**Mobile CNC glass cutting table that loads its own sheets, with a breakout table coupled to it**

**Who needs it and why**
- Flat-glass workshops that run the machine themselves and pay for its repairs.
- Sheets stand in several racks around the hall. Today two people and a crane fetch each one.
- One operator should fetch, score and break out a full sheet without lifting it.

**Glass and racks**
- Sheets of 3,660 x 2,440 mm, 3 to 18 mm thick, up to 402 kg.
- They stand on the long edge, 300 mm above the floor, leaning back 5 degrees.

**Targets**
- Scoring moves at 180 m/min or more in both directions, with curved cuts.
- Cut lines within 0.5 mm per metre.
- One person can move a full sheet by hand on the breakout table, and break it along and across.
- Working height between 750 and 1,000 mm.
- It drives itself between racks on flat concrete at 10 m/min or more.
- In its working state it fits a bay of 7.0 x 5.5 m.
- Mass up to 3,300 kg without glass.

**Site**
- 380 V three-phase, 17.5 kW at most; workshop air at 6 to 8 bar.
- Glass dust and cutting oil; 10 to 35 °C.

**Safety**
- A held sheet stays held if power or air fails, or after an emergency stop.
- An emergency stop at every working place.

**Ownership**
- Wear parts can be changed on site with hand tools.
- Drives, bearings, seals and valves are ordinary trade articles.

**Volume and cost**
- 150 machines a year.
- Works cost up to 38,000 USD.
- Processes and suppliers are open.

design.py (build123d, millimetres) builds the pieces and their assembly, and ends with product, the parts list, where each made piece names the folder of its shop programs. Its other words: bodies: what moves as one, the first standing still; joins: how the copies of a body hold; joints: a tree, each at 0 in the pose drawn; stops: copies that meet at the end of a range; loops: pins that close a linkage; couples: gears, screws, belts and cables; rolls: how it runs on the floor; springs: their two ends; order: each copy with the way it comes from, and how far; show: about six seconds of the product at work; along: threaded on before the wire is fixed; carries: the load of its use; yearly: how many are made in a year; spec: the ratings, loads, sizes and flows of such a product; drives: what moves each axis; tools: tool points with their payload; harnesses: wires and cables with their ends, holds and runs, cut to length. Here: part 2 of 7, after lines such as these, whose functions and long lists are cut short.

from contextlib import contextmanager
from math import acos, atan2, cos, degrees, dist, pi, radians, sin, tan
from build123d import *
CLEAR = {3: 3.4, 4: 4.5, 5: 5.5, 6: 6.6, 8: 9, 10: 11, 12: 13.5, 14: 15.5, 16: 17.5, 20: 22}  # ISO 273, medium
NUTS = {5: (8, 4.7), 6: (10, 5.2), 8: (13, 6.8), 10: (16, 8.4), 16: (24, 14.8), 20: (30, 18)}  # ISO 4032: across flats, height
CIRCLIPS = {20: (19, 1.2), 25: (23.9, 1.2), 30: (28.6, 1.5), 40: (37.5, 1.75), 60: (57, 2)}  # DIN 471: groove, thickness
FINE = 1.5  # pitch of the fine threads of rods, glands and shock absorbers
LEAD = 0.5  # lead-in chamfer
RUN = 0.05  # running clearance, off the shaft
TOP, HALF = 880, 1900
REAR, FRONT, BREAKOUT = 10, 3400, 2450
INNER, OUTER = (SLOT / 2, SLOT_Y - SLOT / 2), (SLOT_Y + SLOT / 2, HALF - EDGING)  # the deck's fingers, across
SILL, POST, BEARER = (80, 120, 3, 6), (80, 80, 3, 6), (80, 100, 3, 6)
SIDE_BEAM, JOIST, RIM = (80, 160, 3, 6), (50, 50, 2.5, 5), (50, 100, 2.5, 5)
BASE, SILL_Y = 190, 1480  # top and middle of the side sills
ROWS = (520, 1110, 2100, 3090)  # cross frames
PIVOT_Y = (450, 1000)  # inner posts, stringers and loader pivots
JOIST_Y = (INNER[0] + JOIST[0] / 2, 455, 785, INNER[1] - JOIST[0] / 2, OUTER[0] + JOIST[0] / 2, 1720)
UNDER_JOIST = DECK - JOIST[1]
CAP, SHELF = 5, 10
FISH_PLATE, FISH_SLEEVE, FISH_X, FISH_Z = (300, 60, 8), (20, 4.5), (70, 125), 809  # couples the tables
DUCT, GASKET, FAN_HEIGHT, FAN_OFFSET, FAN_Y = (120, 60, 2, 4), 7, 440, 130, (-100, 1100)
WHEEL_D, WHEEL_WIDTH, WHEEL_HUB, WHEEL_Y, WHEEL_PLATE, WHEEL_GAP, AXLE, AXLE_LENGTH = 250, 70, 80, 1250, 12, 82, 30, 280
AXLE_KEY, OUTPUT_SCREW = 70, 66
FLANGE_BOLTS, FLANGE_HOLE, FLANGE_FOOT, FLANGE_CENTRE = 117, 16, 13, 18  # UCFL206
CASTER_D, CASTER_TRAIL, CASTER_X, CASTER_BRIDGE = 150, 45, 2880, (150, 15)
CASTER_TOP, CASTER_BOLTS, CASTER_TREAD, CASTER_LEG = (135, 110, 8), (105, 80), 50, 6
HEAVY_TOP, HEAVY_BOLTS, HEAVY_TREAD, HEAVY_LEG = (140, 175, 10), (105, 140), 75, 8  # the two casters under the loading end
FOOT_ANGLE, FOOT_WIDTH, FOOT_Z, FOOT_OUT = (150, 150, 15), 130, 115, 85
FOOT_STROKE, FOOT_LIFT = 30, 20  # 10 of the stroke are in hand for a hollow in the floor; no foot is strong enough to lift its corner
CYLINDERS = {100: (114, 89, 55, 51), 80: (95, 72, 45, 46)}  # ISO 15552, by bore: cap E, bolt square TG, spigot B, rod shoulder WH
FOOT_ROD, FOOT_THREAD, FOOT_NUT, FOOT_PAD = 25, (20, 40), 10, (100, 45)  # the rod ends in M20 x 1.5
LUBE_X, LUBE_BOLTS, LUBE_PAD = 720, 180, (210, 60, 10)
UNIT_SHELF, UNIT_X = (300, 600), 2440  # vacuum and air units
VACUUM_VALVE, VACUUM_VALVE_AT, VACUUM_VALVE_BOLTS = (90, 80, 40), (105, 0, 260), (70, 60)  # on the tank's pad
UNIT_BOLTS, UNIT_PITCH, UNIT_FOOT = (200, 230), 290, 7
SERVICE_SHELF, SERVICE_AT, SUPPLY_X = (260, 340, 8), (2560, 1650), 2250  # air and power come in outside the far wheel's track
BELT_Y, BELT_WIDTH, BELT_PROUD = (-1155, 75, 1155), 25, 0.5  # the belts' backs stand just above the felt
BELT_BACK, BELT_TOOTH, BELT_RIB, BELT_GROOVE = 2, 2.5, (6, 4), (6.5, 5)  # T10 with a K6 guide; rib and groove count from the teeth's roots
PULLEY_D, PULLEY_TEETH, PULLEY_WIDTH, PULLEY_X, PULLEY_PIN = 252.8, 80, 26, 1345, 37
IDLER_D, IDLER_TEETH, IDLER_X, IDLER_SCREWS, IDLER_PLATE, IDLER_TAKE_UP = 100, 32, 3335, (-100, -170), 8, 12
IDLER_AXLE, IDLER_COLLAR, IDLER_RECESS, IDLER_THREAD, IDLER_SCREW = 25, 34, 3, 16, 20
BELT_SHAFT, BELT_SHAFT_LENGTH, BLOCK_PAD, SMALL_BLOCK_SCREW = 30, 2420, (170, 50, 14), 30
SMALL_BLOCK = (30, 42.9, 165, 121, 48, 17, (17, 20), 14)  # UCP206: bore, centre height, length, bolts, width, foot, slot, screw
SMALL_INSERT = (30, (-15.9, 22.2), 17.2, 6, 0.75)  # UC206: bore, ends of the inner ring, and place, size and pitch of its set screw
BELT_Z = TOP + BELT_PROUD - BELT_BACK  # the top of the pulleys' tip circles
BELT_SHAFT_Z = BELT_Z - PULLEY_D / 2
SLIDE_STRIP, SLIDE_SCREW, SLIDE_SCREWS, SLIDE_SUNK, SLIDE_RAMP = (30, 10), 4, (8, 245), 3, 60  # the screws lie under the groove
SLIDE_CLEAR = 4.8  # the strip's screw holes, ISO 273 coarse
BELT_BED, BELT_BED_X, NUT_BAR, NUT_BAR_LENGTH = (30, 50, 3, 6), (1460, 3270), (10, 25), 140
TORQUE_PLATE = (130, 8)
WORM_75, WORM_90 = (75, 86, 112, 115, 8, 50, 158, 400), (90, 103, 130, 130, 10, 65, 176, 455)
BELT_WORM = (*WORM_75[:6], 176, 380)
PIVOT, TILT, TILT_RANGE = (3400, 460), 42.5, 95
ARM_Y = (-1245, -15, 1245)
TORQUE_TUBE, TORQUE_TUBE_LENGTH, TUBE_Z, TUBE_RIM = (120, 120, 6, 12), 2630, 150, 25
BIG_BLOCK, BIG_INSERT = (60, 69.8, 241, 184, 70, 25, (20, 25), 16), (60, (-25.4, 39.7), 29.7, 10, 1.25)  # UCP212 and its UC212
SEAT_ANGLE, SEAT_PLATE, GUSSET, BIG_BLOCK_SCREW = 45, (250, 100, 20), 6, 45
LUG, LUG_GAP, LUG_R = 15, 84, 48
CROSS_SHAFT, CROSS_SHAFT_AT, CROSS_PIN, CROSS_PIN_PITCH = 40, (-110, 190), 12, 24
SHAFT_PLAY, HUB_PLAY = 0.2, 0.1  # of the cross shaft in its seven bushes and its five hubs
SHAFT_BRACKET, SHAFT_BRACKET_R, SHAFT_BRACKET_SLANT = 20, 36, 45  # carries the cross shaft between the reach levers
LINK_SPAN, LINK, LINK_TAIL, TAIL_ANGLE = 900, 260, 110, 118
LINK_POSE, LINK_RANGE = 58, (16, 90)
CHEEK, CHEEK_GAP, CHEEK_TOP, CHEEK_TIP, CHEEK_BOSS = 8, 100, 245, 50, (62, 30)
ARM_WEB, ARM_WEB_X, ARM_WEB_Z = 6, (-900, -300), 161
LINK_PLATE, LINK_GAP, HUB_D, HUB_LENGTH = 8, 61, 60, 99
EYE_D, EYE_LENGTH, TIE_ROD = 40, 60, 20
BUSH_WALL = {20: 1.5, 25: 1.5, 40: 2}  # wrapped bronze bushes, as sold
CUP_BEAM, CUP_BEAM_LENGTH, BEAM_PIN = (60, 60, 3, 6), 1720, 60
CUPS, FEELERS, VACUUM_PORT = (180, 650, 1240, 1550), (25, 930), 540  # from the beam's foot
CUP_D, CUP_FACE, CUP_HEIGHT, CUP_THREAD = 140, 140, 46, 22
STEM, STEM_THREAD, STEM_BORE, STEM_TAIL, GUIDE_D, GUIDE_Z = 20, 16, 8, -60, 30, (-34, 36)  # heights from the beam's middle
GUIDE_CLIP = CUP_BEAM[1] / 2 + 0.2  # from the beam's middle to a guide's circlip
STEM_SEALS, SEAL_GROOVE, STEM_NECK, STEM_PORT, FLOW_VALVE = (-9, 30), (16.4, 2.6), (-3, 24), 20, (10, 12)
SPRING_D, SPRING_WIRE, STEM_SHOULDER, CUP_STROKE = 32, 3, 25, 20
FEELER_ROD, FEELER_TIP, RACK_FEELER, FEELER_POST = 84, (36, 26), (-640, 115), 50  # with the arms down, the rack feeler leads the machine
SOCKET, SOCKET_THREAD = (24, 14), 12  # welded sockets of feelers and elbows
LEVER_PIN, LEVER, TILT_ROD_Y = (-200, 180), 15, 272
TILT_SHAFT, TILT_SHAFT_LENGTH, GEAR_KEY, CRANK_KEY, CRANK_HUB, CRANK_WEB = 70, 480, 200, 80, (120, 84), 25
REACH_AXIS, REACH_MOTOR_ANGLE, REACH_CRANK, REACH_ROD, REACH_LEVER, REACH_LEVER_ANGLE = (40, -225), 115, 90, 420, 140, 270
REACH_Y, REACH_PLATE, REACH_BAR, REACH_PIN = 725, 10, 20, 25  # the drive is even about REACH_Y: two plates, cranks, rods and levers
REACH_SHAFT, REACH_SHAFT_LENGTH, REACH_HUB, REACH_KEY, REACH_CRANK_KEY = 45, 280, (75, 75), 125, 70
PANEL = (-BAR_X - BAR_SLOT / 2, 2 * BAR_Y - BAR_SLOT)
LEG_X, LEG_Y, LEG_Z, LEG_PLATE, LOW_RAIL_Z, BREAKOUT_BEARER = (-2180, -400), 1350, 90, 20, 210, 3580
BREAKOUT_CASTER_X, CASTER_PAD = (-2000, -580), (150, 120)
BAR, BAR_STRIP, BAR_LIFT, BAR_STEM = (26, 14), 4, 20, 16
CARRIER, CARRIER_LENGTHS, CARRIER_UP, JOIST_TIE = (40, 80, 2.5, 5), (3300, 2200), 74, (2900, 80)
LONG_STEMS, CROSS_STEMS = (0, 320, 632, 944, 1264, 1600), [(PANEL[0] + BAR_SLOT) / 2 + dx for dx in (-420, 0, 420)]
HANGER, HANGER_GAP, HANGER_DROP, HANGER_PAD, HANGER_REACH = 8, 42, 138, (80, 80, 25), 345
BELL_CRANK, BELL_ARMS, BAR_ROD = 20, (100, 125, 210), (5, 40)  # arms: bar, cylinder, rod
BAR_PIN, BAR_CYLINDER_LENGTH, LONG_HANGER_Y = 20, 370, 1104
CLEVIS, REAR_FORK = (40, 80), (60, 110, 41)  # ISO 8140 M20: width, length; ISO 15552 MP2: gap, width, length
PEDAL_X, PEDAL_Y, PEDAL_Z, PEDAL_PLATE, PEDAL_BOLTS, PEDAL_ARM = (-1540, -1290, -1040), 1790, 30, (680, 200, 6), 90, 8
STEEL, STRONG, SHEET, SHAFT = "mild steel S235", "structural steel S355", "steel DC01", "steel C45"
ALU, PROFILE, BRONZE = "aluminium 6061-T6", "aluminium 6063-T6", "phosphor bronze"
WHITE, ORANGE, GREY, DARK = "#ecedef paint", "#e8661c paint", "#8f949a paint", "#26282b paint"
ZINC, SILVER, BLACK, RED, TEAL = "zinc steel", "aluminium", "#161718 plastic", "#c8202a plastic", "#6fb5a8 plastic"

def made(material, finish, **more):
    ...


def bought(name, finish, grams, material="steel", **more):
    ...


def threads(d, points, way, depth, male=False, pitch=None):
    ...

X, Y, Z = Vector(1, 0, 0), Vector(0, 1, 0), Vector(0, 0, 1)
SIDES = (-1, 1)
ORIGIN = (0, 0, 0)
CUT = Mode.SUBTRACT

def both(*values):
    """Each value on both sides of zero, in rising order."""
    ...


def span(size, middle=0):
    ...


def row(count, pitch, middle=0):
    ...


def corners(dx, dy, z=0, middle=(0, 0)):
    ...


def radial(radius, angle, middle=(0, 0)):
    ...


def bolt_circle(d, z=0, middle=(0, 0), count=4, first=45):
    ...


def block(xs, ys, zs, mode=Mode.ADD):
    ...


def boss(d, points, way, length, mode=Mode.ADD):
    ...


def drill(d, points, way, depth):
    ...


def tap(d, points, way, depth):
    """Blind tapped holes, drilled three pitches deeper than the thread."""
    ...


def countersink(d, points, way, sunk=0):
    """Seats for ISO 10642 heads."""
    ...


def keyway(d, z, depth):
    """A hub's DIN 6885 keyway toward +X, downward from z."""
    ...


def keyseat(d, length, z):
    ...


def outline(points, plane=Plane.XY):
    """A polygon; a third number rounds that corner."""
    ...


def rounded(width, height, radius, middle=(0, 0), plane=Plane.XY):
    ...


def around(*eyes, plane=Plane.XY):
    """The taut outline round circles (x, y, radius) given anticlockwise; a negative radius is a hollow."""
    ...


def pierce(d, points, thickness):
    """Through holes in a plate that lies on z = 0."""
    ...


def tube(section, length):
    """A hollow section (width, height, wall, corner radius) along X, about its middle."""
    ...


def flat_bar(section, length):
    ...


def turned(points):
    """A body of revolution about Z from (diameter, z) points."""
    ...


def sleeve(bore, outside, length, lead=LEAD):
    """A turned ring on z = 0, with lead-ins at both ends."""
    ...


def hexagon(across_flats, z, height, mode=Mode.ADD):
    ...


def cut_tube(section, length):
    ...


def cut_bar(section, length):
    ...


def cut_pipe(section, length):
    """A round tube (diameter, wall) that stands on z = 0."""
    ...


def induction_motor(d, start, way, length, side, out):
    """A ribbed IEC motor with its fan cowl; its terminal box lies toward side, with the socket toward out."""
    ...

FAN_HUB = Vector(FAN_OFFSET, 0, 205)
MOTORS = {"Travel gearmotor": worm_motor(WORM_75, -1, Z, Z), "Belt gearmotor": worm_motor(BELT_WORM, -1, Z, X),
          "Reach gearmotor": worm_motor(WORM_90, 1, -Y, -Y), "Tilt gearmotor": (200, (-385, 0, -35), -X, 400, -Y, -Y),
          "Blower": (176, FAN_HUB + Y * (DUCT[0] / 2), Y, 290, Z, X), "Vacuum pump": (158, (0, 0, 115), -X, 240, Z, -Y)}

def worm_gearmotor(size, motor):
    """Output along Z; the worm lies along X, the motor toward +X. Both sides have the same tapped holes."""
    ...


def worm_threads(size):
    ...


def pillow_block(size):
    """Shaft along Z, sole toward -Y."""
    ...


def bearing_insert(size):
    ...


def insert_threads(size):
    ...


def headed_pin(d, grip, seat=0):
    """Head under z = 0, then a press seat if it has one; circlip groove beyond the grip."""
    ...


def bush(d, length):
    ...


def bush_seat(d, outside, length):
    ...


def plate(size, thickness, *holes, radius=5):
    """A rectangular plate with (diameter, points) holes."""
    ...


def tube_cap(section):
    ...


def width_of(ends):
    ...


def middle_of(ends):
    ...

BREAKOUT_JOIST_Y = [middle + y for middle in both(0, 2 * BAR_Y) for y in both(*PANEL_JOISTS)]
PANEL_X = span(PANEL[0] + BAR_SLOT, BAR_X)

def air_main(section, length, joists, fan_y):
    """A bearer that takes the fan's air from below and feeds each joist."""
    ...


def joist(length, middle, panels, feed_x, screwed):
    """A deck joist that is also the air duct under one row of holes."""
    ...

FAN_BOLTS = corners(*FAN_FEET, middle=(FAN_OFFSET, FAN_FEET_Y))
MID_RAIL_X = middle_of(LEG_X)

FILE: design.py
def fan_shelf(reach):
    with BuildPart() as shelf:
        extrude(rounded(reach + 40, 400, 10, (reach / 2, 135)), amount=SHELF)
        pierce(8, FAN_BOLTS, SHELF)
        extrude(rounded(reach - 380, 280, 30, (reach / 2 + 130, 135)), amount=SHELF, mode=CUT)
    return shelf.part


@made(STEEL, WHITE)
def make_fan_shelf():
    return fan_shelf(ROWS[1] - ROWS[0])


@made(STEEL, WHITE)
def make_breakout_fan_shelf():
    return fan_shelf(LEG_X[1] - MID_RAIL_X)


@bought("centrifugal blower 380 V 2.2 kW with inlet guard", GREY, 32000)
def make_blower():
    """The outlet stands over the origin."""
    with BuildPart() as fan:
        block(span(290, FAN_OFFSET), (-50, 330), (0, UNIT_FOOT))
        block(span(150, FAN_OFFSET), (90, 240), (UNIT_FOOT, 140))
        extrude(around((FAN_OFFSET + 15, 200, 175), (5, 250, 35), plane=Plane.XZ), amount=DUCT[0] / 2, both=True)
        block(span(DUCT[1]), span(DUCT[0]), (240, FAN_HEIGHT))
        block(span(DUCT[1] + 24), span(DUCT[0] + 24), (FAN_HEIGHT - 6, FAN_HEIGHT))
        induction_motor(*MOTORS["Blower"])
        block(span(DUCT[1] - 8), span(DUCT[0] - 8), (250, FAN_HEIGHT), CUT)
        drill(300, [FAN_HUB - Y * 56], Y, 112)
        pierce(CLEAR[8], FAN_BOLTS, UNIT_FOOT)
        for z in row(7, 16, FAN_HUB.Z):
            block(span(110, FAN_HUB.X), (-60, -56), span(9, z), CUT)
    return fan.part


@made(STEEL, WHITE)
def make_unit_shelf():
    with BuildPart() as shelf:
        extrude(rounded(*UNIT_SHELF, 10), amount=SHELF)
        pierce(8, [p for y in span(UNIT_PITCH) for p in corners(*UNIT_BOLTS, middle=(0, y))], SHELF)
    return shelf.part


def unit_feet():
    for x in span(UNIT_BOLTS[0]):
        block(span(36, x), span(UNIT_BOLTS[1] + 26), (0, UNIT_FOOT))
        block(span(36, x), span(110), (UNIT_FOOT, 60))
    pierce(CLEAR[8], corners(*UNIT_BOLTS), UNIT_FOOT)


@bought("dry vane vacuum pump 380 V 0.75 kW, 25 m3/h, with filter and check valve", GREY, 22000)
def make_vacuum_pump():
    with BuildPart() as pump:
        unit_feet()
        extrude(rounded(180, 170, 25, (0, 115), Plane.YZ), amount=190)
        induction_motor(*MOTORS["Vacuum pump"])
        boss(80, [(110, 0, 200)], Z, 90)
    return pump.part


TANK_PAD_SCREWS = corners(*VACUUM_VALVE_BOLTS, VACUUM_VALVE_AT[2], VACUUM_VALVE_AT)


@bought("vacuum tank 12 l with valve pad", WHITE, 7000, threads=threads(6, TANK_PAD_SCREWS, -Z, 13))
def make_vacuum_tank():
    with BuildPart() as tank:
        boss(190, [(-230, 0, 130)], X, 460)
        fillet(tank.edges().filter_by(GeomType.CIRCLE), 55)
        unit_feet()
        block(span(VACUUM_VALVE[0], VACUUM_VALVE_AT[0]), span(VACUUM_VALVE[1]), (205, VACUUM_VALVE_AT[2]))
        drill(6, TANK_PAD_SCREWS, -Z, 13)
    return tank.part


@bought("vacuum valve block, three 3/2 sections with a check valve each, air piloted, open at rest, with blow-off throttle and vacuum switch",
        SILVER, 650, "aluminium")
def make_vacuum_valve():
    """At rest each arm is joined to the tank through its own check valve, so it holds when air, power or another arm fails; piloted, it blows off."""
    return plate(VACUUM_VALVE, VACUUM_VALVE[2], (CLEAR[6], corners(*VACUUM_VALVE_BOLTS)), radius=3)


@bought("pneumatic valve island, six 24 V 2 W valves in two pressure zones, D-sub 15", SILVER, 2600, "aluminium")
def make_valve_island():
    with BuildPart() as island:
        unit_feet()
        block(span(240), span(110), (30, 60))
        for x in row(6, 30, 20):
            block(span(27, x), span(130), (60, 105))
        block((-120, -80), span(80), (60, 105))
    return island.part


@bought("air service unit G1/2: lockable shut-off valve, filter, regulator to 8 bar, and a second regulator sealed at 2.5 bar", SILVER, 2300,
        "aluminium")
def make_air_service_unit():
    """The second regulator feeds only the feet. The gauges face +Y, and the outlets are at the back."""
    with BuildPart() as unit:
        unit_feet()
        block(span(236), (-41, -35), (30, 240))
        block(span(210), span(70), (180, 240))
        boss(56, [(-20, 0, 180)], -Z, 110)
        boss(34, [(-75, 0, 240)], Z, 25)
        boss(44, [(x, 0, 240) for x in (-20, 55)], Z, 60)
        boss(48, [(x, 35, 210) for x in (-20, 55)], Y, 22)
    return unit.part


@made(STEEL, WHITE)
def make_service_shelf():
    width, depth, thickness = SERVICE_SHELF
    with BuildPart() as shelf:
        extrude(rounded(width, depth, 10, (0, SILL_Y - SILL[0] / 2 + depth / 2 - SERVICE_AT[1])), amount=thickness)
        extrude(rounded(140, 190, 20), amount=thickness, mode=CUT)
        pierce(8, corners(*UNIT_BOLTS), thickness)
    return shelf.part


@made(STEEL, WHITE)
def make_lube_pad():
    return plate(LUBE_PAD, LUBE_PAD[2], (6, [(x, 0) for x in span(LUBE_BOLTS)]))


LUBRICATOR = "central lubrication pump 24 V, 3 l"


@bought(LUBRICATOR, "#6d6a22 plastic", 3200, "PC")
def make_lube_tank():
    with BuildPart() as tank:
        extrude(rounded(150, 120, 14), amount=190)
        block(span(LUBE_BOLTS + 20), span(50), (0, 8))
        pierce(CLEAR[6], [(x, 0) for x in span(LUBE_BOLTS)], 8)
    return tank.part


@bought(LUBRICATOR, BLACK, 1400, "ABS")
def make_lube_pump():
    with BuildPart() as head:
        extrude(rounded(158, 128, 16, plane=Plane.XY.offset(190)), amount=80)
        fillet(head.edges().group_by(Axis.Z)[-1], 10)
        boss(36, [(-40, 0, 270)], Z, 14)
    return head.part


# ---------------------------------------------------------------- Travel gear and feet
TRAVEL_GEAR = "worm gear motor 075 with brake, 380 V 0.75 kW, 80:1"
CASTER, HEAVY_CASTER = "swivel castor 150, 900 kg", "swivel castor 150 x 75, 1200 kg"
FOOT_CYLINDER, SMALL_FOOT_CYLINDER = (f"pneumatic cylinder ISO 15552, {bore} x 30, spring return" for bore in CYLINDERS)
WHEEL_GEAR_Z = WHEEL_GAP / 2 + WHEEL_PLATE + WORM_75[2] / 2  # along the axle, inward from the wheel
AXLE_KEYS = [(AXLE_KEY, 0), (AXLE_KEY, WHEEL_GEAR_Z)]


@made(STEEL, WHITE)
def make_wheel_plate():
    axle = (0, WHEEL_D / 2 - BASE + SILL[1] / 2)
    return plate((ROWS[1] - ROWS[0] - SILL[0], SILL[1]), WHEEL_PLATE, (56, [axle]), (CLEAR[8] + 1, bolt_circle(WORM_75[3], middle=axle)),
                 (14, [(x, axle[1]) for x in span(FLANGE_BOLTS)]))


@bought("drive wheel 250 x 70, polyurethane on cast iron, bore 30 keyed", "#3a3436 plastic", 9500, "cast iron")
def make_drive_wheel():
    with BuildPart() as wheel:
        half = [(AXLE, WHEEL_HUB / 2), (62, WHEEL_HUB / 2), (62, 8), (195, 8), (205, WHEEL_WIDTH / 2), (WHEEL_D - 10, WHEEL_WIDTH / 2),
                (WHEEL_D, WHEEL_WIDTH / 2 - 5)]
        turned(half + [(d, -z) for d, z in half[::-1]])
        keyway(AXLE, WHEEL_HUB / 2, WHEEL_HUB)
    return wheel.part


def keyed_shaft(d, ends, seats):
    with BuildPart() as shaft:
        turned([(0, ends[0]), (d - 2, ends[0]), (d, ends[0] + 1), (d, ends[1] - 1), (d - 2, ends[1]), (0, ends[1])])
        for length, z in seats:
            keyseat(d, length, z)
    return shaft.part


@made(SHAFT, "blackened steel")
def make_wheel_axle():
    inner = WHEEL_GEAR_Z + OUTPUT_SCREW + 10
    return keyed_shaft(AXLE, (inner - AXLE_LENGTH, inner), AXLE_KEYS)


@bought(TRAVEL_GEAR, GREY, 20000, "aluminium", threads=worm_threads(WORM_75))
def make_travel_gearmotor():
    return worm_gearmotor(WORM_75, MOTORS["Travel gearmotor"])


@bought(TRAVEL_GEAR, "steel", 1200, threads=threads(6, [(-25, 0, OUTPUT_SCREW)], X, 10))
def make_travel_output():
    with BuildPart() as output:
        turned([(AXLE, -60), (50, -60), (50, OUTPUT_SCREW + 8), (AXLE, OUTPUT_SCREW + 8)])
        keyway(AXLE, OUTPUT_SCREW + 8, OUTPUT_SCREW + 68)
        drill(6, [(-25, 0, OUTPUT_SCREW)], X, 25)
    return output.part


@bought("flange bearing UCFL206", GREY, 650, "cast iron")
def make_flange_housing():
    with BuildPart() as housing:
        extrude(around((FLANGE_BOLTS / 2, 0, 15.5), (0, 0, 40), (-FLANGE_BOLTS / 2, 0, 15.5), (0, 0, 40)), amount=FLANGE_FOOT)
        boss(76, [ORIGIN], Z, 31)
        pierce(1.4 * AXLE + 0.2, [ORIGIN], 31)
        pierce(FLANGE_HOLE, [(x, 0) for x in span(FLANGE_BOLTS)], FLANGE_FOOT)
    return housing.part


@bought("flange bearing UCFL206", "steel", 280, threads=insert_threads(SMALL_INSERT))
def make_flange_insert():
    return bearing_insert(SMALL_INSERT)


@made(STRONG, WHITE)
def make_caster_bridge():
    return plate((CASTER_BRIDGE[0], width_of(PIVOT_Y) + 40), CASTER_BRIDGE[1], (12, corners(*HEAVY_BOLTS)))


@made(STEEL, WHITE)
def make_caster_pad():
    return plate(CASTER_PAD, LOW_RAIL_Z - BASE, (10, corners(*CASTER_BOLTS)))


def caster_plate(size, screw, bolts):
    with BuildPart() as top:
        extrude(rounded(size[0], size[1], 10), amount=-size[2])
        boss(84, [ORIGIN], -Z, 20)
        drill(CLEAR[screw], corners(*bolts), -Z, size[2])
        drill(30.2, [(0, 0, -4)], -Z, 16)
    return top.part


def caster_fork(tread, leg):
    axle, gap = (CASTER_TRAIL, CASTER_D / 2 - BASE), tread + 10
    pin = gap + 2 * leg + 8
    with BuildPart() as fork:
        extrude(around((36, -26.2, 6), (-36, -26.2, 6), (*axle, 20), plane=Plane.XZ), amount=gap / 2 + leg, both=True)
        block(span(200), span(gap), (-BASE, -30), CUT)
        boss(30, [(0, 0, -4.2)], -Z, 20)
        boss(20, [(axle[0], -pin / 2, axle[1])], Y, pin)
    return fork.part


def caster_wheel(tread):
    rim, hub = tread / 2, tread / 2 + 4.8
    with BuildPart() as wheel:
        half = [(20.2, hub), (44, hub), (48, 10), (110, 10), (116, rim), (CASTER_D - 8, rim), (CASTER_D, rim - 5)]
        turned(half + [(d, -z) for d, z in half[::-1]])
    return wheel.part


@bought(CASTER, ZINC, 1100)
def make_caster_plate():
    return caster_plate(CASTER_TOP, 10, CASTER_BOLTS)


@bought(CASTER, ZINC, 1500)
def make_caster_fork():
    return caster_fork(CASTER_TREAD, CASTER_LEG)


@bought(CASTER, "#a81e24 plastic", 2200, "cast iron")
def make_caster_wheel():
    return caster_wheel(CASTER_TREAD)


@bought(HEAVY_CASTER, ZINC, 2100)
def make_heavy_caster_plate():
    return caster_plate(HEAVY_TOP, 12, HEAVY_BOLTS)


@bought(HEAVY_CASTER, ZINC, 2000)
def make_heavy_caster_fork():
    return caster_fork(HEAVY_TREAD, HEAVY_LEG)


@bought(HEAVY_CASTER, "#a81e24 plastic", 3300, "cast iron")
def make_heavy_caster_wheel():
    return caster_wheel(HEAVY_TREAD)


def foot_bolts(bore, z=0, y=0):
    return corners(CYLINDERS[bore][1], CYLINDERS[bore][1], z, (0, y))


def foot_bracket(bore):
    """Angle with its heel on the X axis."""
    reach, height, wall = FOOT_ANGLE
    with BuildPart() as bracket:
        block(span(FOOT_WIDTH), (0, reach), (0, wall))
        block(span(FOOT_WIDTH), (0, wall), (0, height))
        pierce(CYLINDERS[bore][2] + 1, [(0, FOOT_OUT)], wall)
        pierce(CLEAR[10], foot_bolts(bore, y=FOOT_OUT), wall)
    return bracket.part


def foot_cylinder(bore):
    """End caps and tie rods."""
    cap, _, spigot, _ = CYLINDERS[bore]
    with BuildPart() as caps:
        for z in (0, 154):
            extrude(rounded(cap, cap, 12, plane=Plane.XY.offset(z)), amount=36)
        boss(10, foot_bolts(bore, 36), Z, 118)
        boss(spigot, [ORIGIN], -Z, 30)
        drill(FOOT_ROD + 0.2, [(0, 0, -30)], Z, 66)
        drill(10, foot_bolts(bore), Z, 17)
    return caps.part


def foot_barrel(bore):
    with BuildPart() as barrel:
        turned([(bore, 36), (bore + 8, 36), (bore + 8, 154), (bore, 154)])
    return barrel.part


def foot_piston(bore):
    shoulder, (thread, length) = -CYLINDERS[bore][3], FOOT_THREAD
    with BuildPart() as piston:
        turned([(0, 154), (bore - 0.2, 154), (bore - 0.2, 36 + FOOT_STROKE), (FOOT_ROD, 36 + FOOT_STROKE), (FOOT_ROD, shoulder), (thread, shoulder),
                (thread, shoulder - length), (0, shoulder - length)])
    return piston.part


def rod_thread(bore):
    return threads(FOOT_THREAD[0], [(0, 0, -CYLINDERS[bore][3])], -Z, FOOT_THREAD[1], male=True, pitch=FINE)


@made(STEEL, WHITE)
def make_foot_bracket():
    return foot_bracket(100)


@bought(FOOT_CYLINDER, DARK, 2400, "aluminium", threads=threads(10, foot_bolts(100), Z, 17))
def make_foot_cylinder():
    return foot_cylinder(100)


@bought(FOOT_CYLINDER, SILVER, 500, "aluminium")
def make_foot_barrel():
    return foot_barrel(100)


@bought(FOOT_CYLINDER, "chrome", 1300, threads=rod_thread(100))
def make_foot_piston():
    return foot_piston(100)


@made(STEEL, WHITE)
def make_small_foot_bracket():
    return foot_bracket(80)


@bought(SMALL_FOOT_CYLINDER, DARK, 1600, "aluminium", threads=threads(10, foot_bolts(80), Z, 17))
def make_small_foot_cylinder():
    return foot_cylinder(80)


@bought(SMALL_FOOT_CYLINDER, SILVER, 380, "aluminium")
def make_small_foot_barrel():
    return foot_barrel(80)


@bought(SMALL_FOOT_CYLINDER, "chrome", 1050, threads=rod_thread(80))
def make_small_foot_piston():
    return foot_piston(80)


@bought("piston rod nut ISO 8675 M20 x 1.5", ZINC, 35, threads=threads(FOOT_THREAD[0], [ORIGIN], Z, FOOT_NUT, pitch=FINE))
def make_foot_nut():
    with BuildPart() as nut:
        hexagon(NUTS[FOOT_THREAD[0]][0], 0, FOOT_NUT)
        pierce(FOOT_THREAD[0], [ORIGIN], FOOT_NUT)
    return nut.part


@bought("machine foot pad 100, M20 x 1.5 female, rubber sole", ZINC, 650, threads=threads(FOOT_THREAD[0], [ORIGIN], -Z, 30, pitch=FINE))
def make_foot_pad():
    d, height = FOOT_PAD
    with BuildPart() as pad:
        turned([(20, 0), (36, 0), (36, -20), (d, -33), (d, -height), (0, -height), (0, -30), (20, -30)])
    return pad.part


@bought("levelling foot 100, M20 x 100", ZINC, 700, threads=threads(20, [(0, 0, 25)], Z, 100, male=True))
def make_levelling_foot():
    with BuildPart() as foot:
        turned([(0, 0), (100, 0), (100, 10), (34, 25), (20, 25), (20, 125), (0, 125)])
    return foot.part


# ---------------------------------------------------------------- Conveyor
BELT_GEAR = "worm gear motor 075, 380 V 1.5 kW, 25:1, 200 Nm, hollow shaft"
IDLER = "toothed idler T10, 32 teeth, with K6 guide groove, on ball bearings, with stud tapped M8"
BELT_HANDS = [1 if arm > belt else -1 for arm, belt in zip(ARM_Y, BELT_Y)]  # the side of each belt on which its arm lies
BELT_GEAR_Y = JOIST_Y[1] + JOIST[0] / 2 + TORQUE_PLATE[1] + WORM_75[2] / 2
OUTPUT_PIN = 72

BELT_PINS = [y + hand * PULLEY_PIN for y, hand in zip(BELT_Y, BELT_HANDS)] + [BELT_GEAR_Y + OUTPUT_PIN]
IDLER_Z = BELT_Z - IDLER_D / 2
BELT_BED_Z = BELT_Z - BELT_TOOTH - SLIDE_STRIP[1] - BELT_BED[1] / 2
SLIDE_HOLES = [(x, 0) for x in row(*SLIDE_SCREWS)]
IDLER_SEAT = BELT_BED[0] / 2  # from the belt's middle to the idler plate
IDLER_SCREW_Z = BELT_BED_Z - IDLER_Z


@made(STEEL, WHITE)
def make_belt_bed():
    with BuildPart() as bed:
        tube(BELT_BED, width_of(BELT_BED_X))
        drill(CLEAR[8], [(IDLER_X + x - middle_of(BELT_BED_X), BELT_BED[0] / 2, 0) for x in IDLER_SCREWS], -Y, BELT_BED[0])
        drill(SLIDE_SCREW, [(x, y, BELT_BED[1] / 2) for x, y in SLIDE_HOLES], -Z, BELT_BED[2])
    return bed.part


def slide_section():
    half, top, groove, floor = SLIDE_STRIP[0] / 2, SLIDE_STRIP[1], BELT_GROOVE[0] / 2, SLIDE_STRIP[1] - BELT_GROOVE[1] + BELT_TOOTH
    return [(-half, 0), (half, 0), (half, top), (groove, top), (groove, floor), (-groove, floor), (-groove, top), (-half, top)]


@made("HDPE", "#e9e9e4 plastic")
def make_slide_strip():
    """A belt guide profile: the teeth slide on it, the rib runs in its groove, and its ends ramp them on."""
    ends, top = span(width_of(BELT_BED_X)), SLIDE_STRIP[1]
    with BuildPart() as strip:
        extrude(outline(slide_section(), Plane.YZ), amount=ends[1], both=True)
        for side, end in zip(SIDES, ends):
            extrude(outline([(end, 0), (end, top), (end - side * top * tan(radians(SLIDE_RAMP)), top)], Plane.XZ), amount=SLIDE_STRIP[0], both=True,
                    mode=CUT)
        pierce(SLIDE_CLEAR, SLIDE_HOLES, top)
        countersink(SLIDE_SCREW, [(x, y, top) for x, y in SLIDE_HOLES], -Z, SLIDE_SUNK)
    return strip.part


@made(STEEL, WHITE)
def make_nut_bar():
    """Welded into the belt bed's mouth, it takes the idler's screws."""
    with BuildPart() as bar:
        flat_bar(NUT_BAR, NUT_BAR_LENGTH)
        drill(8, [(x, NUT_BAR[0] / 2, 0) for x in span(width_of(IDLER_SCREWS))], -Y, NUT_BAR[0])
    return bar.part


@made(STEEL, ZINC)
def make_idler_plate():
    """Its slots tension the belt."""
    with BuildPart() as slide:
        extrude(around((0, 0, 26), (-20, IDLER_SCREW_Z, 20), (IDLER_SCREWS[1] - 10, IDLER_SCREW_Z, 20)), amount=IDLER_PLATE)
        pierce(CLEAR[8], [ORIGIN], IDLER_PLATE)
        with BuildSketch(), Locations(*[(x, IDLER_SCREW_Z) for x in IDLER_SCREWS]):
            SlotCenterToCenter(IDLER_TAKE_UP, CLEAR[8])
        extrude(amount=IDLER_PLATE, mode=CUT)
    return slide.part


@bought(IDLER, "steel", 120, threads=threads(8, [(0, 0, IDLER_SEAT)], -Z, IDLER_THREAD))
def make_idler_stud():
    edge = PULLEY_WIDTH / 2
    neck = (IDLER_RECESS - edge - 0.2, edge + 0.2)
    with BuildPart() as stud:
        turned([(0, -edge), (IDLER_COLLAR, -edge), (IDLER_COLLAR, neck[0]), (IDLER_AXLE, neck[0]), (IDLER_AXLE, neck[1]), (IDLER_COLLAR, neck[1]),
                (IDLER_COLLAR, IDLER_SEAT), (0, IDLER_SEAT)])
        tap(8, [(0, 0, IDLER_SEAT)], -Z, IDLER_THREAD)
    return stud.part


def toothed_rim(d, teeth):
    """Cuts T10 tooth gaps, and the groove for the belt's rib, in a rim; their flanks are drawn square."""
    with PolarLocations(d / 2, teeth):
        Box(2 * BELT_TOOTH, 4.5, PULLEY_WIDTH, mode=CUT)
    with BuildSketch() as groove:
        Circle(d / 2 + 1)
        Circle(d / 2 - BELT_GROOVE[1], mode=CUT)
    extrude(groove.sketch, amount=BELT_GROOVE[0] / 2, both=True, mode=CUT)


@bought(IDLER, SILVER, 480, "aluminium")
def make_idler_roller():
    edge, bore, recess = PULLEY_WIDTH / 2, IDLER_AXLE + 0.2, IDLER_COLLAR + 2
    with BuildPart() as roller:
        turned([(bore, IDLER_RECESS - edge), (recess, IDLER_RECESS - edge), (recess, -edge), (IDLER_D, -edge), (IDLER_D, edge), (bore, edge)])
        toothed_rim(IDLER_D, IDLER_TEETH)
    return roller.part


@bought("timing pulley T10, 80 teeth, for a 25 belt, with K6 guide groove, bore 30", SILVER, 2350, "aluminium")
def make_belt_pulley():
    edge = PULLEY_WIDTH / 2
    with BuildPart() as pulley:
        turned([(BELT_SHAFT, -edge), (50, -edge), (50, -6), (205, -6), (205, -edge), (PULLEY_D, -edge), (PULLEY_D, edge), (205, edge), (205, 6),
                (50, 6), (50, 50), (BELT_SHAFT, 50)])
        toothed_rim(PULLEY_D, PULLEY_TEETH)
        drill(8, [(-25, 0, PULLEY_PIN)], X, 50)
    return pulley.part


@bought("self-tracking timing belt T10 x 25 with K6 guide rib, polyurethane, nylon-faced teeth, welded endless", TEAL, 600, "TPU")
def make_belt():
    """Its teeth are drawn only where they ride on the slide strip, and there as one layer."""
    def loop(extra):
        return around((0, 0, PULLEY_D / 2 + extra), (IDLER_X - PULLEY_X, IDLER_Z - BELT_SHAFT_Z, IDLER_D / 2 + extra), plane=Plane.XZ)
    with BuildPart() as belt:
        extrude(loop(BELT_BACK), amount=BELT_WIDTH / 2, both=True)
        extrude(loop(0), amount=BELT_WIDTH / 2, both=True, mode=CUT)
        extrude(loop(0), amount=BELT_RIB[0] / 2, both=True)
        extrude(loop(-BELT_RIB[1]), amount=BELT_RIB[0] / 2, both=True, mode=CUT)
        block([x - PULLEY_X for x in BELT_BED_X], span(BELT_WIDTH), (PULLEY_D / 2 - BELT_TOOTH, PULLEY_D / 2))
    return belt.part


def pinned_shaft(d, length, pin, places):
    with BuildPart() as shaft:
        boss(d, [(0, 0, -length / 2)], Z, length)
        drill(pin, [(-d / 2, 0, z) for z in places], X, d)
    return shaft.part


@made(SHAFT, "steel")
def make_belt_shaft():
    return pinned_shaft(BELT_SHAFT, BELT_SHAFT_LENGTH, 8, BELT_PINS)


@made(STEEL, WHITE)
def make_block_pad():
    return plate(BLOCK_PAD, BLOCK_PAD[2], (SMALL_BLOCK[7], [(x, 0) for x in span(SMALL_BLOCK[3])]))


@bought("pillow block bearing UCP206", GREY, 950, "cast iron")
def make_shaft_block():
    return pillow_block(SMALL_BLOCK)


@bought("pillow block bearing UCP206", "steel", 280, threads=insert_threads(SMALL_INSERT))
def make_shaft_insert():
    return bearing_insert(SMALL_INSERT)


@made(STEEL, WHITE)
def make_torque_plate():
    """Open below, so that the shaft comes up into it."""
    half = TORQUE_PLATE[0] / 2
    with BuildPart() as fork:
        extrude(outline([(-half, 95, 5), (-half, -60, 10), (-27, -60, 4), (-27, 27, 26), (27, 27, 26), (27, -60, 4), (half, -60, 10), (half, 95, 5)]),
                amount=TORQUE_PLATE[1])
        pierce(CLEAR[8], bolt_circle(WORM_75[3]), TORQUE_PLATE[1])
    return fork.part


@bought(BELT_GEAR, GREY, 23000, "aluminium", threads=worm_threads(BELT_WORM))
def make_belt_gearmotor():
    return worm_gearmotor(BELT_WORM, MOTORS["Belt gearmotor"])


@bought(BELT_GEAR, "steel", 1400)
def make_belt_output():
    with BuildPart() as output:
        turned([(BELT_SHAFT, -58), (50, -58), (50, 84), (BELT_SHAFT, 84)])
        drill(8, [(-25, 0, OUTPUT_PIN)], X, 50)
    return output.part


# ---------------------------------------------------------------- Breakout table
UNDER_BREAKOUT_BEARER = UNDER_JOIST - POST[1]
BAR_CYLINDER = "pneumatic cylinder ISO 15552, 100 x 25, spring return, with rear fork and rod clevis"
BAR_Z = TOP - 1 - BAR_STRIP - BAR[1]
BELL_SWING = 90 - degrees(acos(BAR_LIFT / 2 / BELL_ARMS[0]))
BAR_STROKE = BAR_LIFT * BELL_ARMS[1] / BELL_ARMS[0]
BAR_ANCHOR = (BAR_CYLINDER_LENGTH, -BELL_ARMS[1])
BELL_GAP = BELL_CRANK + 0.4  # in the clevis, and between the connecting rods
BELL_BOSS = (CARRIER[0] - BELL_CRANK - 0.5) / 2
BAR_GRIPS = {"Bell pin": HANGER_GAP + 2 * HANGER, "Lug pin": CARRIER[0] + 2 * HANGER, "Clevis pin": CLEVIS[0], "Rod pin": BELL_GAP + 2 * BAR_ROD[0],
             "Anchor pin": REAR_FORK[1]}
LONG_BAR, CROSS_BAR = 2 * OUTER[1] - 8, PANEL[0] - 8


def mitred_rim(length):
    """Its long side faces -Y."""
    tube(RIM, length)
    for end in SIDES:
        tip = end * length / 2
        extrude(outline([(tip, -RIM[0] / 2), (tip, RIM[0] / 2), (tip - end * RIM[0], RIM[0] / 2)]), amount=RIM[1], both=True, mode=CUT)


@made(STEEL, WHITE)
def make_side_rim():
    with BuildPart() as rim:
        mitred_rim(BREAKOUT)
        drill(FISH_SLEEVE[0], [(BREAKOUT / 2 - x, RIM[0] / 2, 0) for x in FISH_X], -Y, RIM[0])
    return rim.part


@made(STEEL, WHITE)
def make_end_rim():
    with BuildPart() as rim:
        mitred_rim(2 * HALF)
    return rim.part


PANEL_JOIST = (BREAKOUT - 2 * RIM[0], -BREAKOUT / 2, [span(PANEL[0], x) for x in PANEL_X], LEG_X[1])


@made(STEEL, WHITE)
def make_breakout_joist():
    return joist(*PANEL_JOIST, screwed=True)


@made(STEEL, WHITE)
def make_plain_breakout_joist():
    return joist(*PANEL_JOIST, screwed=False)


@made(STEEL, WHITE)
def make_breakout_bearer():
    return cut_tube(POST, BREAKOUT_BEARER)


@made(STEEL, WHITE)
def make_breakout_air_main():
    return air_main(POST, BREAKOUT_BEARER, BREAKOUT_JOIST_Y, FAN_Y[1])


@made(STEEL, WHITE)
def make_bearer_cap():
    return tube_cap(POST)


@made(STEEL, WHITE)
def make_leg():
    return cut_tube(POST, UNDER_BREAKOUT_BEARER - LEG_Z)


@made(STEEL, WHITE, threads=threads(20, [ORIGIN], Z, LEG_PLATE))
def make_leg_plate():
    return plate(POST, LEG_PLATE, (20, [ORIGIN]), radius=POST[3])


@made(STEEL, WHITE)
def make_low_rail():
    return cut_tube(POST, width_of(LEG_X) - POST[0])


@made(STEEL, WHITE)
def make_leg_tie():
    return cut_tube(JOIST, LEG_Y - POST[0])


@made(STEEL, WHITE)
def make_mid_rail():
    return cut_tube(JOIST, 2 * LEG_Y + 40)


@made(STEEL, WHITE)
def make_joist_tie():
    """Shares the long bar's load among the joists."""
    return cut_tube(CARRIER, JOIST_TIE[0])


@made(STEEL, WHITE)
def make_hanger_pad():
    return cut_bar(HANGER_PAD[1:], HANGER_PAD[0])


@made(STEEL, WHITE)
def make_bar_hanger():
    half = HANGER_PAD[0] / 2
    with BuildPart() as hanger:
        extrude(outline([(-half, HANGER_DROP), (-26, -26, 24), (26, -26, 24), (half, HANGER_DROP)]), amount=HANGER)
        pierce(BAR_PIN, [ORIGIN], HANGER)
    return hanger.part


@made(STEEL, WHITE)
def make_cylinder_hanger():
    """A pair carries a bell crank, and arches over the cylinder into its rear fork."""
    (x, z), half = BAR_ANCHOR, HANGER_PAD[0] / 2
    with BuildPart() as hanger:
        extrude(outline([(-half, HANGER_DROP), (-26, -26, 24), (x - 23, -55, 10), (x - 23, z - 23, 22), (x + 23, z - 23, 22), (x + 40, -50, 40),
                         (HANGER_REACH, HANGER_DROP)]), amount=HANGER)
        extrude(outline([(45, 12, 20), (x - 55, -8, 20), (x - 70, HANGER_DROP - 40, 20), (45, HANGER_DROP - 40, 20)]), amount=HANGER, mode=CUT)
        pierce(BAR_PIN, [ORIGIN, BAR_ANCHOR], HANGER)
    return hanger.part


BELL_PINS = [(0, 0), (-BELL_ARMS[0], 0), (0, -BELL_ARMS[1]), (0, -BELL_ARMS[2])]


@made(STEEL, ZINC)
def make_bell_crank():
    with BuildPart() as crank:
        extrude(around((0, 0, 28), (*BELL_PINS[1], 23), (-66, -66, -38), (*BELL_PINS[3], 23)), amount=BELL_CRANK)
        pierce(BAR_PIN + 2 * BUSH_WALL[BAR_PIN], BELL_PINS, BELL_CRANK)
    return crank.part


@made(STEEL, ZINC)
def make_bell_boss():
    """On both faces of a bell crank, it keeps the bar in the middle of its slot; the bush goes in through it."""
    return cut_pipe((32, 4), BELL_BOSS)


@bought("wrapped bronze bush 20 x 23 x 20", "bronze", 18, BRONZE)
def make_bell_bush():
    return bush(BAR_PIN, BELL_CRANK)


def bar_pin(piece, seat=0):
    return headed_pin(BAR_PIN, BAR_GRIPS[piece] + 0.2, seat)


@made(SHAFT, ZINC)
def make_bell_pin():
    return bar_pin("Bell pin")


@made(SHAFT, ZINC)
def make_lug_pin():
    return bar_pin("Lug pin")


@made(SHAFT, ZINC)
def make_clevis_pin():
    return bar_pin("Clevis pin", seat=8)


@made(SHAFT, ZINC)
def make_rod_pin():
    return bar_pin("Rod pin", seat=BAR_ROD[0])


@made(SHAFT, ZINC)
def make_anchor_pin():
    return bar_pin("Anchor pin", seat=8)


def drilled_rod(length):
    with BuildPart() as rod:
        flat_bar(BAR_ROD, length + 50)
        drill(BAR_PIN, [(x, BAR_ROD[0] / 2, 0) for x in span(length)], -Y, BAR_ROD[0])
    return rod.part


@made(STEEL, GREY)
def make_long_connecting_rod():
    return drilled_rod(2 * LONG_HANGER_Y)


@made(STEEL, GREY)
def make_cross_connecting_rod():
    return drilled_rod(width_of(LEG_X))


@made(STEEL, WHITE)
def make_long_carrier():
    return cut_tube(CARRIER, CARRIER_LENGTHS[0])


@made(STEEL, WHITE)
def make_cross_carrier():
    return cut_tube(CARRIER, CARRIER_LENGTHS[1])


@made(STEEL, WHITE)
def make_carrier_lug():
    with BuildPart() as lug:
        extrude(outline([(-24, CARRIER_UP + 20), (-24, -24, 23), (24, -24, 23), (24, CARRIER_UP + 20)]), amount=HANGER)
        pierce(BAR_PIN, [ORIGIN], HANGER)
    return lug.part


def bar_stem(hung_from):
    """From the bar at z = 0 down to its carrier."""
    length = BAR_Z - hung_from + HANGER_DROP - CARRIER_UP - CARRIER[1] / 2
    with BuildPart() as stem:
        boss(BAR_STEM, [ORIGIN], -Z, length)
        tap(6, [ORIGIN], -Z, 14)
    return stem.part


@made(STEEL, WHITE)
def make_short_bar_stem():
    return bar_stem(UNDER_JOIST)


@made(STEEL, WHITE)
def make_tall_bar_stem():
    return bar_stem(UNDER_BREAKOUT_BEARER - HANGER_PAD[2])


def breakout_bar(length, stems):
    with BuildPart() as bar:
        flat_bar(BAR, length)
        drill(CLEAR[6], [(x, 0, BAR[1] / 2) for x in stems], -Z, BAR[1])
        countersink(6, [(x, 0, BAR[1] / 2) for x in stems], -Z)
    return bar.part


@made(PROFILE, SILVER)
def make_long_bar():
    return breakout_bar(LONG_BAR, both(*LONG_STEMS))


@made(PROFILE, SILVER)
def make_cross_bar():
    return breakout_bar(CROSS_BAR, [x - CROSS_STEMS[1] for x in CROSS_STEMS])


STRIP = (BAR[0], BAR_STRIP)


@made("PVC", TEAL)
def make_long_strip():
    return cut_bar(STRIP, LONG_BAR)


@made("PVC", TEAL)
def make_cross_strip():
    return cut_bar(STRIP, CROSS_BAR)


BAR_ROD_EYE = radial(BELL_ARMS[1], BELL_SWING - 90)
BAR_REACH = dist(BAR_ROD_EYE, BAR_ANCHOR)  # pin to pin with the bar down; the cylinder pushes to lift


@bought(BAR_CYLINDER, SILVER, 3500, "aluminium")
def make_bar_cylinder():
    """Along X from the pin of its rear fork."""
    (gap, width, length), cap = REAR_FORK, CYLINDERS[100][0]
    with BuildPart() as barrel:
        extrude(rounded(cap, cap, 12, plane=Plane.YZ.offset(length - 14)), amount=202)
        extrude(around((0, 0, 20), (length, 0, 26), plane=Plane.XZ), amount=width / 2, both=True)
        block((-20, length - 14), span(gap), span(cap), CUT)
        drill(100, [(length + 36, 0, 0)], X, 60 + BAR_STROKE)
        drill(FOOT_ROD + 0.2, [(length + 36, 0, 0)], X, 160)
        drill(BAR_PIN, [(0, -width / 2, 0)], Y, width)
    return barrel.part


@bought(BAR_CYLINDER, "chrome", 2000)
def make_bar_piston():
    (width, length), start = CLEVIS, REAR_FORK[2] + 36
    with BuildPart() as piston:
        boss(99.8, [(start, 0, 0)], X, 60)
        boss(FOOT_ROD, [(start, 0, 0)], X, BAR_REACH - length - start)
        extrude(rounded(length + 25, width, 8, (BAR_REACH + (25 - length) / 2, 0), Plane.XZ), amount=width / 2, both=True)
        block((BAR_REACH - length / 2, BAR_REACH + 25), span(BELL_GAP), span(width), CUT)
        drill(BAR_PIN, [(BAR_REACH, -width / 2, 0)], Y, width)
    return piston.part


@made(STEEL, WHITE)
def make_pedal_arm():
    """As (y, z): from the low rail out and down to an end of the pedal plate."""
    root, foot, (heel, toe) = LEG_Y + POST[0] / 2, PEDAL_Z + PEDAL_PLATE[2], span(PEDAL_PLATE[1], PEDAL_Y)
    with BuildPart() as arm:
        extrude(outline([(root, LOW_RAIL_Z + POST[1] - POST[3]), (root, LOW_RAIL_Z + POST[3]), (heel, foot), (toe, foot), (toe, foot + 35, 15),
                         (heel + 20, foot + 55, 60)]), amount=PEDAL_ARM)
    return arm.part


@made(STEEL, WHITE)
def make_pedal_plate():
    return plate(PEDAL_PLATE, PEDAL_PLATE[2], (6, [(x - PEDAL_X[1] + dx, 0) for x in PEDAL_X for dx in span(PEDAL_BOLTS)]), radius=10)


@bought("pneumatic foot valve 3/2, G1/4, with guard", DARK, 1200, "aluminium")
def make_pedal_valve():
    """Its treadle is drawn at rest, in one with the valve."""
    with BuildPart() as pedal:
        extrude(outline([(-70, 0), (70, 0), (70, 125, 20), (-70, 125, 20)], Plane.XZ.offset(-95)), amount=75)
        extrude(outline([(-67, 3), (67, 3), (67, 122, 17), (-67, 122, 17)], Plane.XZ.offset(-95)), amount=75, mode=CUT)
        extrude(outline([(-85, 0), (85, 0), (85, 22, 5), (-20, 55, 10), (-85, 55, 8)], Plane.YZ), amount=34, both=True)
        block(span(PEDAL_BOLTS + 18), span(24), (0, 6))
        pierce(CLEAR[6], [(x, 0) for x in span(PEDAL_BOLTS)], 6)
    return pedal.part


# ---------------------------------------------------------------- Loader
TILT_GEAR = "helical-bevel gear motor size 97 with brake and absolute encoder, 380 V 3 kW, 350:1, 4300 Nm"
REACH_GEAR = "helical-worm gear motor 090 with brake and absolute encoder, 380 V 1.5 kW, 130:1, 770 Nm, hollow shaft 45"
UPPER_PIVOT = (CROSS_SHAFT_AT[0] - LINK_SPAN, CROSS_SHAFT_AT[1])
TAIL = radial(LINK_TAIL, TAIL_ANGLE - 180)
TAIL_PIN_WAY = radial(LINK_TAIL, TAIL_ANGLE - 180 - LINK_POSE, CROSS_SHAFT_AT)  # lets the lower tail pin in
REACH_LIMITS = [radial(LINK_TAIL, TAIL_ANGLE - 180 - end, CROSS_SHAFT_AT) for end in LINK_RANGE]  # switches that sense that pin
TILT_KEYS = [(GEAR_KEY, 0)] + [(CRANK_KEY, z) for z in both((TILT_SHAFT_LENGTH + CRANK_KEY) / 2 - CRANK_HUB[1])]
REACH_KEYS = [(REACH_KEY, 0)] + [(REACH_CRANK_KEY, z) for z in both((REACH_SHAFT_LENGTH - REACH_HUB[1]) / 2)]
REACH_HUBS_Y = span(REACH_SHAFT_LENGTH - HUB_LENGTH + 20, REACH_Y)
REACH_BOLTS = bolt_circle(WORM_90[3], middle=REACH_AXIS, first=REACH_MOTOR_ANGLE + 45)
CROSS_PINS_Y = [y for hub in (*ARM_Y, *REACH_HUBS_Y) for y in span(CROSS_PIN_PITCH, hub)]
STEM_TOP = CUP_FACE - CUP_HEIGHT + CUP_THREAD


def tube_window(thickness):
    """Threads a plate on the torque tube."""
    extrude(rounded(TORQUE_TUBE[0] + 0.4, TORQUE_TUBE[1] + 0.4, TORQUE_TUBE[3], (0, TUBE_Z)), amount=thickness, mode=CUT)


def tube_corner(sx, sz, radius=20):
    reach = TORQUE_TUBE[0] / 2 + TUBE_RIM - radius
    return sx * reach, TUBE_Z + sz * reach, radius


@made(STEEL, WHITE)
def make_pivot_gusset():
    seat = radial(-BIG_BLOCK[1] - SEAT_PLATE[2], SEAT_ANGLE)
    post, low = ROWS[3] - PIVOT[0] - 20, BASE + 12 - PIVOT[1]
    with BuildPart() as gusset:
        extrude(outline([(post, low, 5), (post + 110, low, 30), radial(110, SEAT_ANGLE - 90, seat), radial(110, SEAT_ANGLE + 90, seat),
                         (post + 60, 90, 30), (post, 90, 5)]), amount=GUSSET)
    return gusset.part


@made(STEEL, WHITE)
def make_pivot_seat():
    return plate(SEAT_PLATE, SEAT_PLATE[2], (BIG_BLOCK[7], [(x, 0) for x in span(BIG_BLOCK[3])]))


@bought("pillow block bearing UCP212", DARK, 3500, "cast iron")
def make_pivot_block():
    return pillow_block(BIG_BLOCK)


@bought("pillow block bearing UCP212", "steel", 1300, threads=insert_threads(BIG_INSERT))
def make_pivot_insert():
    return bearing_insert(BIG_INSERT)


@made(SHAFT, ZINC)
def make_pivot_pin():
    return headed_pin(BIG_BLOCK[0], LUG_GAP + 2 * LUG + 0.2)


@made(STRONG, WHITE)
def make_torque_tube():
    return cut_tube(TORQUE_TUBE, TORQUE_TUBE_LENGTH)


@made(STEEL, WHITE)
def make_torque_tube_cap():
    return tube_cap(TORQUE_TUBE)


@made(STRONG, WHITE)
def make_pivot_lug():
    top = TUBE_Z - TORQUE_TUBE[1] / 2
    with BuildPart() as lug:
        extrude(outline([(-LUG_R, top), (-LUG_R, -LUG_R, LUG_R - 1), (LUG_R, -LUG_R, LUG_R - 1), (LUG_R, top)]), amount=LUG)
        pierce(BIG_BLOCK[0], [ORIGIN], LUG)
    return lug.part


@made(STRONG, WHITE)
def make_tilt_lever():
    with BuildPart() as lever:
        extrude(around(tube_corner(1, -1), tube_corner(1, 1), (*CROSS_SHAFT_AT, 45), (*LEVER_PIN, 42), tube_corner(-1, -1)), amount=LEVER)
        tube_window(LEVER)
        pierce(CROSS_SHAFT + 4, [CROSS_SHAFT_AT], LEVER)
        pierce(40, [LEVER_PIN], LEVER)
    return lever.part


@made(STRONG, WHITE)
def make_arm_cheek():
    heel = tube_corner(1, -1)
    with BuildPart() as cheek:
        extrude(around(heel, (heel[0], CHEEK_TOP - heel[2], heel[2]), (UPPER_PIVOT[0], CHEEK_TOP - CHEEK_TIP, CHEEK_TIP), (*TAIL_PIN_WAY, 42)),
                amount=CHEEK)
        tube_window(CHEEK)
        pierce(CHEEK_BOSS[0] + 0.3, [CROSS_SHAFT_AT], CHEEK)
        pierce(25, [UPPER_PIVOT], CHEEK)
        pierce(34, [TAIL_PIN_WAY], CHEEK)
        pierce(12, REACH_LIMITS, CHEEK)
    return cheek.part


WEB_BAR = (CHEEK_GAP, ARM_WEB)


@made(STEEL, WHITE)
def make_arm_web():
    return cut_bar(WEB_BAR, width_of(ARM_WEB_X))


@made(STRONG, WHITE)
def make_cheek_boss():
    """All six are bored in line after welding."""
    return bush_seat(CROSS_SHAFT, *CHEEK_BOSS)


@made(STRONG, WHITE)
def make_shaft_bracket():
    """Takes the reach rods' force off the cross shaft. It is welded to two faces of the torque tube, and bored in line with the cheek bosses."""
    half, corner, (x, z), eye = TORQUE_TUBE[0] / 2, TORQUE_TUBE[3], CROSS_SHAFT_AT, SHAFT_BRACKET_R
    low, top, knee = TUBE_Z - half + corner, TUBE_Z + half, z - eye * tan(radians(SHAFT_BRACKET_SLANT / 2))
    heel = x - eye + (knee - low) * tan(radians(SHAFT_BRACKET_SLANT))  # the slant clears the reach motor's cowl
    with BuildPart() as bracket:
        extrude(outline([(0, top), (0, z + eye, 10), (x - eye, z + eye, eye - 1), (x - eye, knee, eye - 1), (heel, low, 10), (-half, low),
                         (-half, top, corner)]), amount=SHAFT_BRACKET)
        pierce(CROSS_SHAFT + 2 * BUSH_WALL[CROSS_SHAFT], [CROSS_SHAFT_AT], SHAFT_BRACKET)
    return bracket.part


@bought("wrapped bronze bush 40 x 44 x 30", "bronze", 70, BRONZE)
def make_shaft_bush():
    """Also used in pairs in the eyes of the tilt rods."""
    return bush(CROSS_SHAFT, CHEEK_BOSS[1])


@bought("wrapped bronze bush 25 x 28 x 20", "bronze", 22, BRONZE)
def make_hub_bush():
    return bush(25, REACH_BAR)


@bought("wrapped bronze bush 20 x 23 x 30", "bronze", 27, BRONZE)
def make_eye_bush():
    """Two fill an eye."""
    return bush(20, EYE_LENGTH / 2)


@made("alloy steel 42CrMo4", "steel")
def make_cross_shaft():
    """Quenched and tempered, as its torque reverses with each sheet; ground under size, to turn freely in seven bushes."""
    return pinned_shaft(CROSS_SHAFT - SHAFT_PLAY, 2 * (ARM_Y[2] + CHEEK_GAP / 2 + CHEEK_BOSS[1]), CROSS_PIN, CROSS_PINS_Y)


@made(STRONG, GREY)
def make_link():
    with BuildPart() as link:
        extrude(around((-LINK, 0, 24), (-85, -135, -100), (*TAIL, 22), (0, 0, 42)), amount=LINK_PLATE)
        pierce(HUB_D + 0.3, [ORIGIN], LINK_PLATE)
        pierce(20, [(-LINK, 0), TAIL], LINK_PLATE)
    return link.part


@made(STRONG, GREY)
def make_shaft_hub():
    """Bored to size after welding; its pin holes are drilled through hub and shaft together."""
    with BuildPart() as hub:
        sleeve(CROSS_SHAFT - SHAFT_PLAY + HUB_PLAY, HUB_D, HUB_LENGTH)
        drill(CROSS_PIN, [(-HUB_D / 2, 0, z) for z in span(CROSS_PIN_PITCH, HUB_LENGTH / 2)], X, HUB_D)
    return hub.part


@made(STRONG, GREY)
def make_upper_hub():
    return bush_seat(25, HUB_D, HUB_LENGTH)


@made(SHAFT, ZINC)
def make_upper_pin():
    return headed_pin(25, CHEEK_GAP + 2 * CHEEK + 0.2)


@made(SHAFT, ZINC)
def make_link_pin():
    return headed_pin(20, LINK_GAP + 2 * LINK_PLATE + 0.2)


@made(STRONG, GREY)
def make_eye():
    return bush_seat(20, EYE_D, EYE_LENGTH)


@made(STEEL, GREY)
def make_tie_rod():
    with BuildPart() as rod:
        boss(TIE_ROD, [(EYE_D / 2, 0, 0)], X, LINK_SPAN - EYE_D)
    return rod.part


@made(STRONG, ORANGE)
def make_cup_beam():
    """Sealed by its caps, it is the vacuum manifold of its four cups. The foot is toward +X."""
    foot, half, wall = CUP_BEAM_LENGTH / 2, CUP_BEAM[0] / 2, CUP_BEAM[2]
    with BuildPart() as beam:
        tube(CUP_BEAM, CUP_BEAM_LENGTH)
        drill(EYE_D, [(foot - BEAM_PIN - u, half, 0) for u in (0, LINK_SPAN)], -Y, 2 * half)
        drill(GUIDE_D, [(foot - u, 0, half) for u in CUPS], -Z, 2 * half)
        drill(SOCKET[0], [(foot - VACUUM_PORT, 0, -half)], Z, wall)
    return beam.part

@made(STEEL, ORANGE, threads=threads(12, [ORIGIN], Z, SOCKET[1], pitch=1))
def make_threaded_socket():
    """A feeler's socket stands on the unbroken wall, so that no air passes its thread."""
    with BuildPart() as socket:
        boss(SOCKET[0], [ORIGIN], Z, SOCKET[1])
        pierce(12, [ORIGIN], SOCKET[1])
    return socket.part


@made(STEEL, WHITE, threads=threads(12, [(0, 0, FEELER_POST)], -Z, SOCKET[1], pitch=1))
def make_feeler_post():
    with BuildPart() as post:
        boss(SOCKET[0], [ORIGIN], Z, FEELER_POST)
        drill(12, [(0, 0, FEELER_POST)], -Z, SOCKET[1])
        drill(11, [(0, 0, FEELER_POST)], -Z, SOCKET[1] + 3)
    return post.part


@made(STEEL, ORANGE)
def make_cup_beam_cap():
    return tube_cap(CUP_BEAM)


@made("brass C360", "brass")
def make_stem_guide():
    """Its collar, toward -Z, bears on the beam's top; a circlip under the beam takes the cup's pull."""
    tail, top, seat, d = -GUIDE_Z[0], -GUIDE_Z[1], -CUP_BEAM[1] / 2, GUIDE_D - RUN
    groove, clip = CIRCLIPS[GUIDE_D]
    far = GUIDE_CLIP + clip + 0.1
    with BuildPart() as guide:
        turned([(STEM, tail - LEAD), (STEM + 1, tail), (d - 1, tail), (d, tail - LEAD), (d, far), (groove, far), (groove, GUIDE_CLIP),
                (d, GUIDE_CLIP), (d, seat), (GUIDE_D + 7, seat), (GUIDE_D + 7, top + LEAD), (GUIDE_D + 6, top), (STEM + 2, top), (STEM, top + 1)])
        drill(6, [(-GUIDE_D / 2, 0, 0)], X, GUIDE_D)
    return guide.part


@made("alloy steel 42CrMo4", "nickel")
def make_cup_stem():
    """The cup's end is toward -Z. Vacuum passes from the beam through the guide, round the neck between two O-rings, and along the bore."""
    def band(d, ends):
        return [(STEM - RUN, ends[0]), (d, ends[0]), (d, ends[1]), (STEM - RUN, ends[1])]
    grooves = [band(SEAL_GROOVE[0], span(SEAL_GROOVE[1], z)) for z in STEM_SEALS]
    collar = (GUIDE_Z[1] + CUP_STROKE, CUP_FACE - CUP_HEIGHT)
    steps = [(0, STEM_TAIL), (STEM_THREAD - 3, STEM_TAIL), (STEM_THREAD, STEM_TAIL + 1.5), (STEM_THREAD, GUIDE_Z[0]), (STEM - 1, GUIDE_Z[0]),
             (STEM - RUN, GUIDE_Z[0] + LEAD), *grooves[0], *band(STEM - 2, STEM_NECK), *grooves[1], *band(STEM_SHOULDER, collar)[:3],
             (STEM_THREAD, collar[1]), (STEM_THREAD, STEM_TOP - 1.5), (STEM_THREAD - 3, STEM_TOP), (0, STEM_TOP)]
    with BuildPart() as stem:
        turned([(d, -z) for d, z in steps])
        drill(STEM_BORE, [(0, 0, -STEM_TOP)], Z, STEM_TOP - STEM_PORT + 3)
        drill(5, [(-STEM / 2, 0, -STEM_PORT)], X, STEM)
    return stem.part


@bought("O-ring 16 x 2, NBR", "black rubber", 0.2, "rubber NBR")
def make_stem_seal():
    """Stretched over the stem, it snaps into its groove; it is squeezed by a tenth, and fitted with silicone grease."""
    with BuildPart() as ring:
        Torus(SEAL_GROOVE[0] / 2 + 1, 1)
    return ring.part


SPRING_LENGTH = CUP_FACE - CUP_HEIGHT - GUIDE_Z[1]


@made("stainless steel 304", "stainless steel")
def make_cup_spring():
    with BuildPart() as spring:
        boss(SPRING_D, [ORIGIN], Z, SPRING_LENGTH)
        pierce(SPRING_D - 2 * SPRING_WIRE, [ORIGIN], SPRING_LENGTH)
    return spring.part


CUP_FLOOR = 36
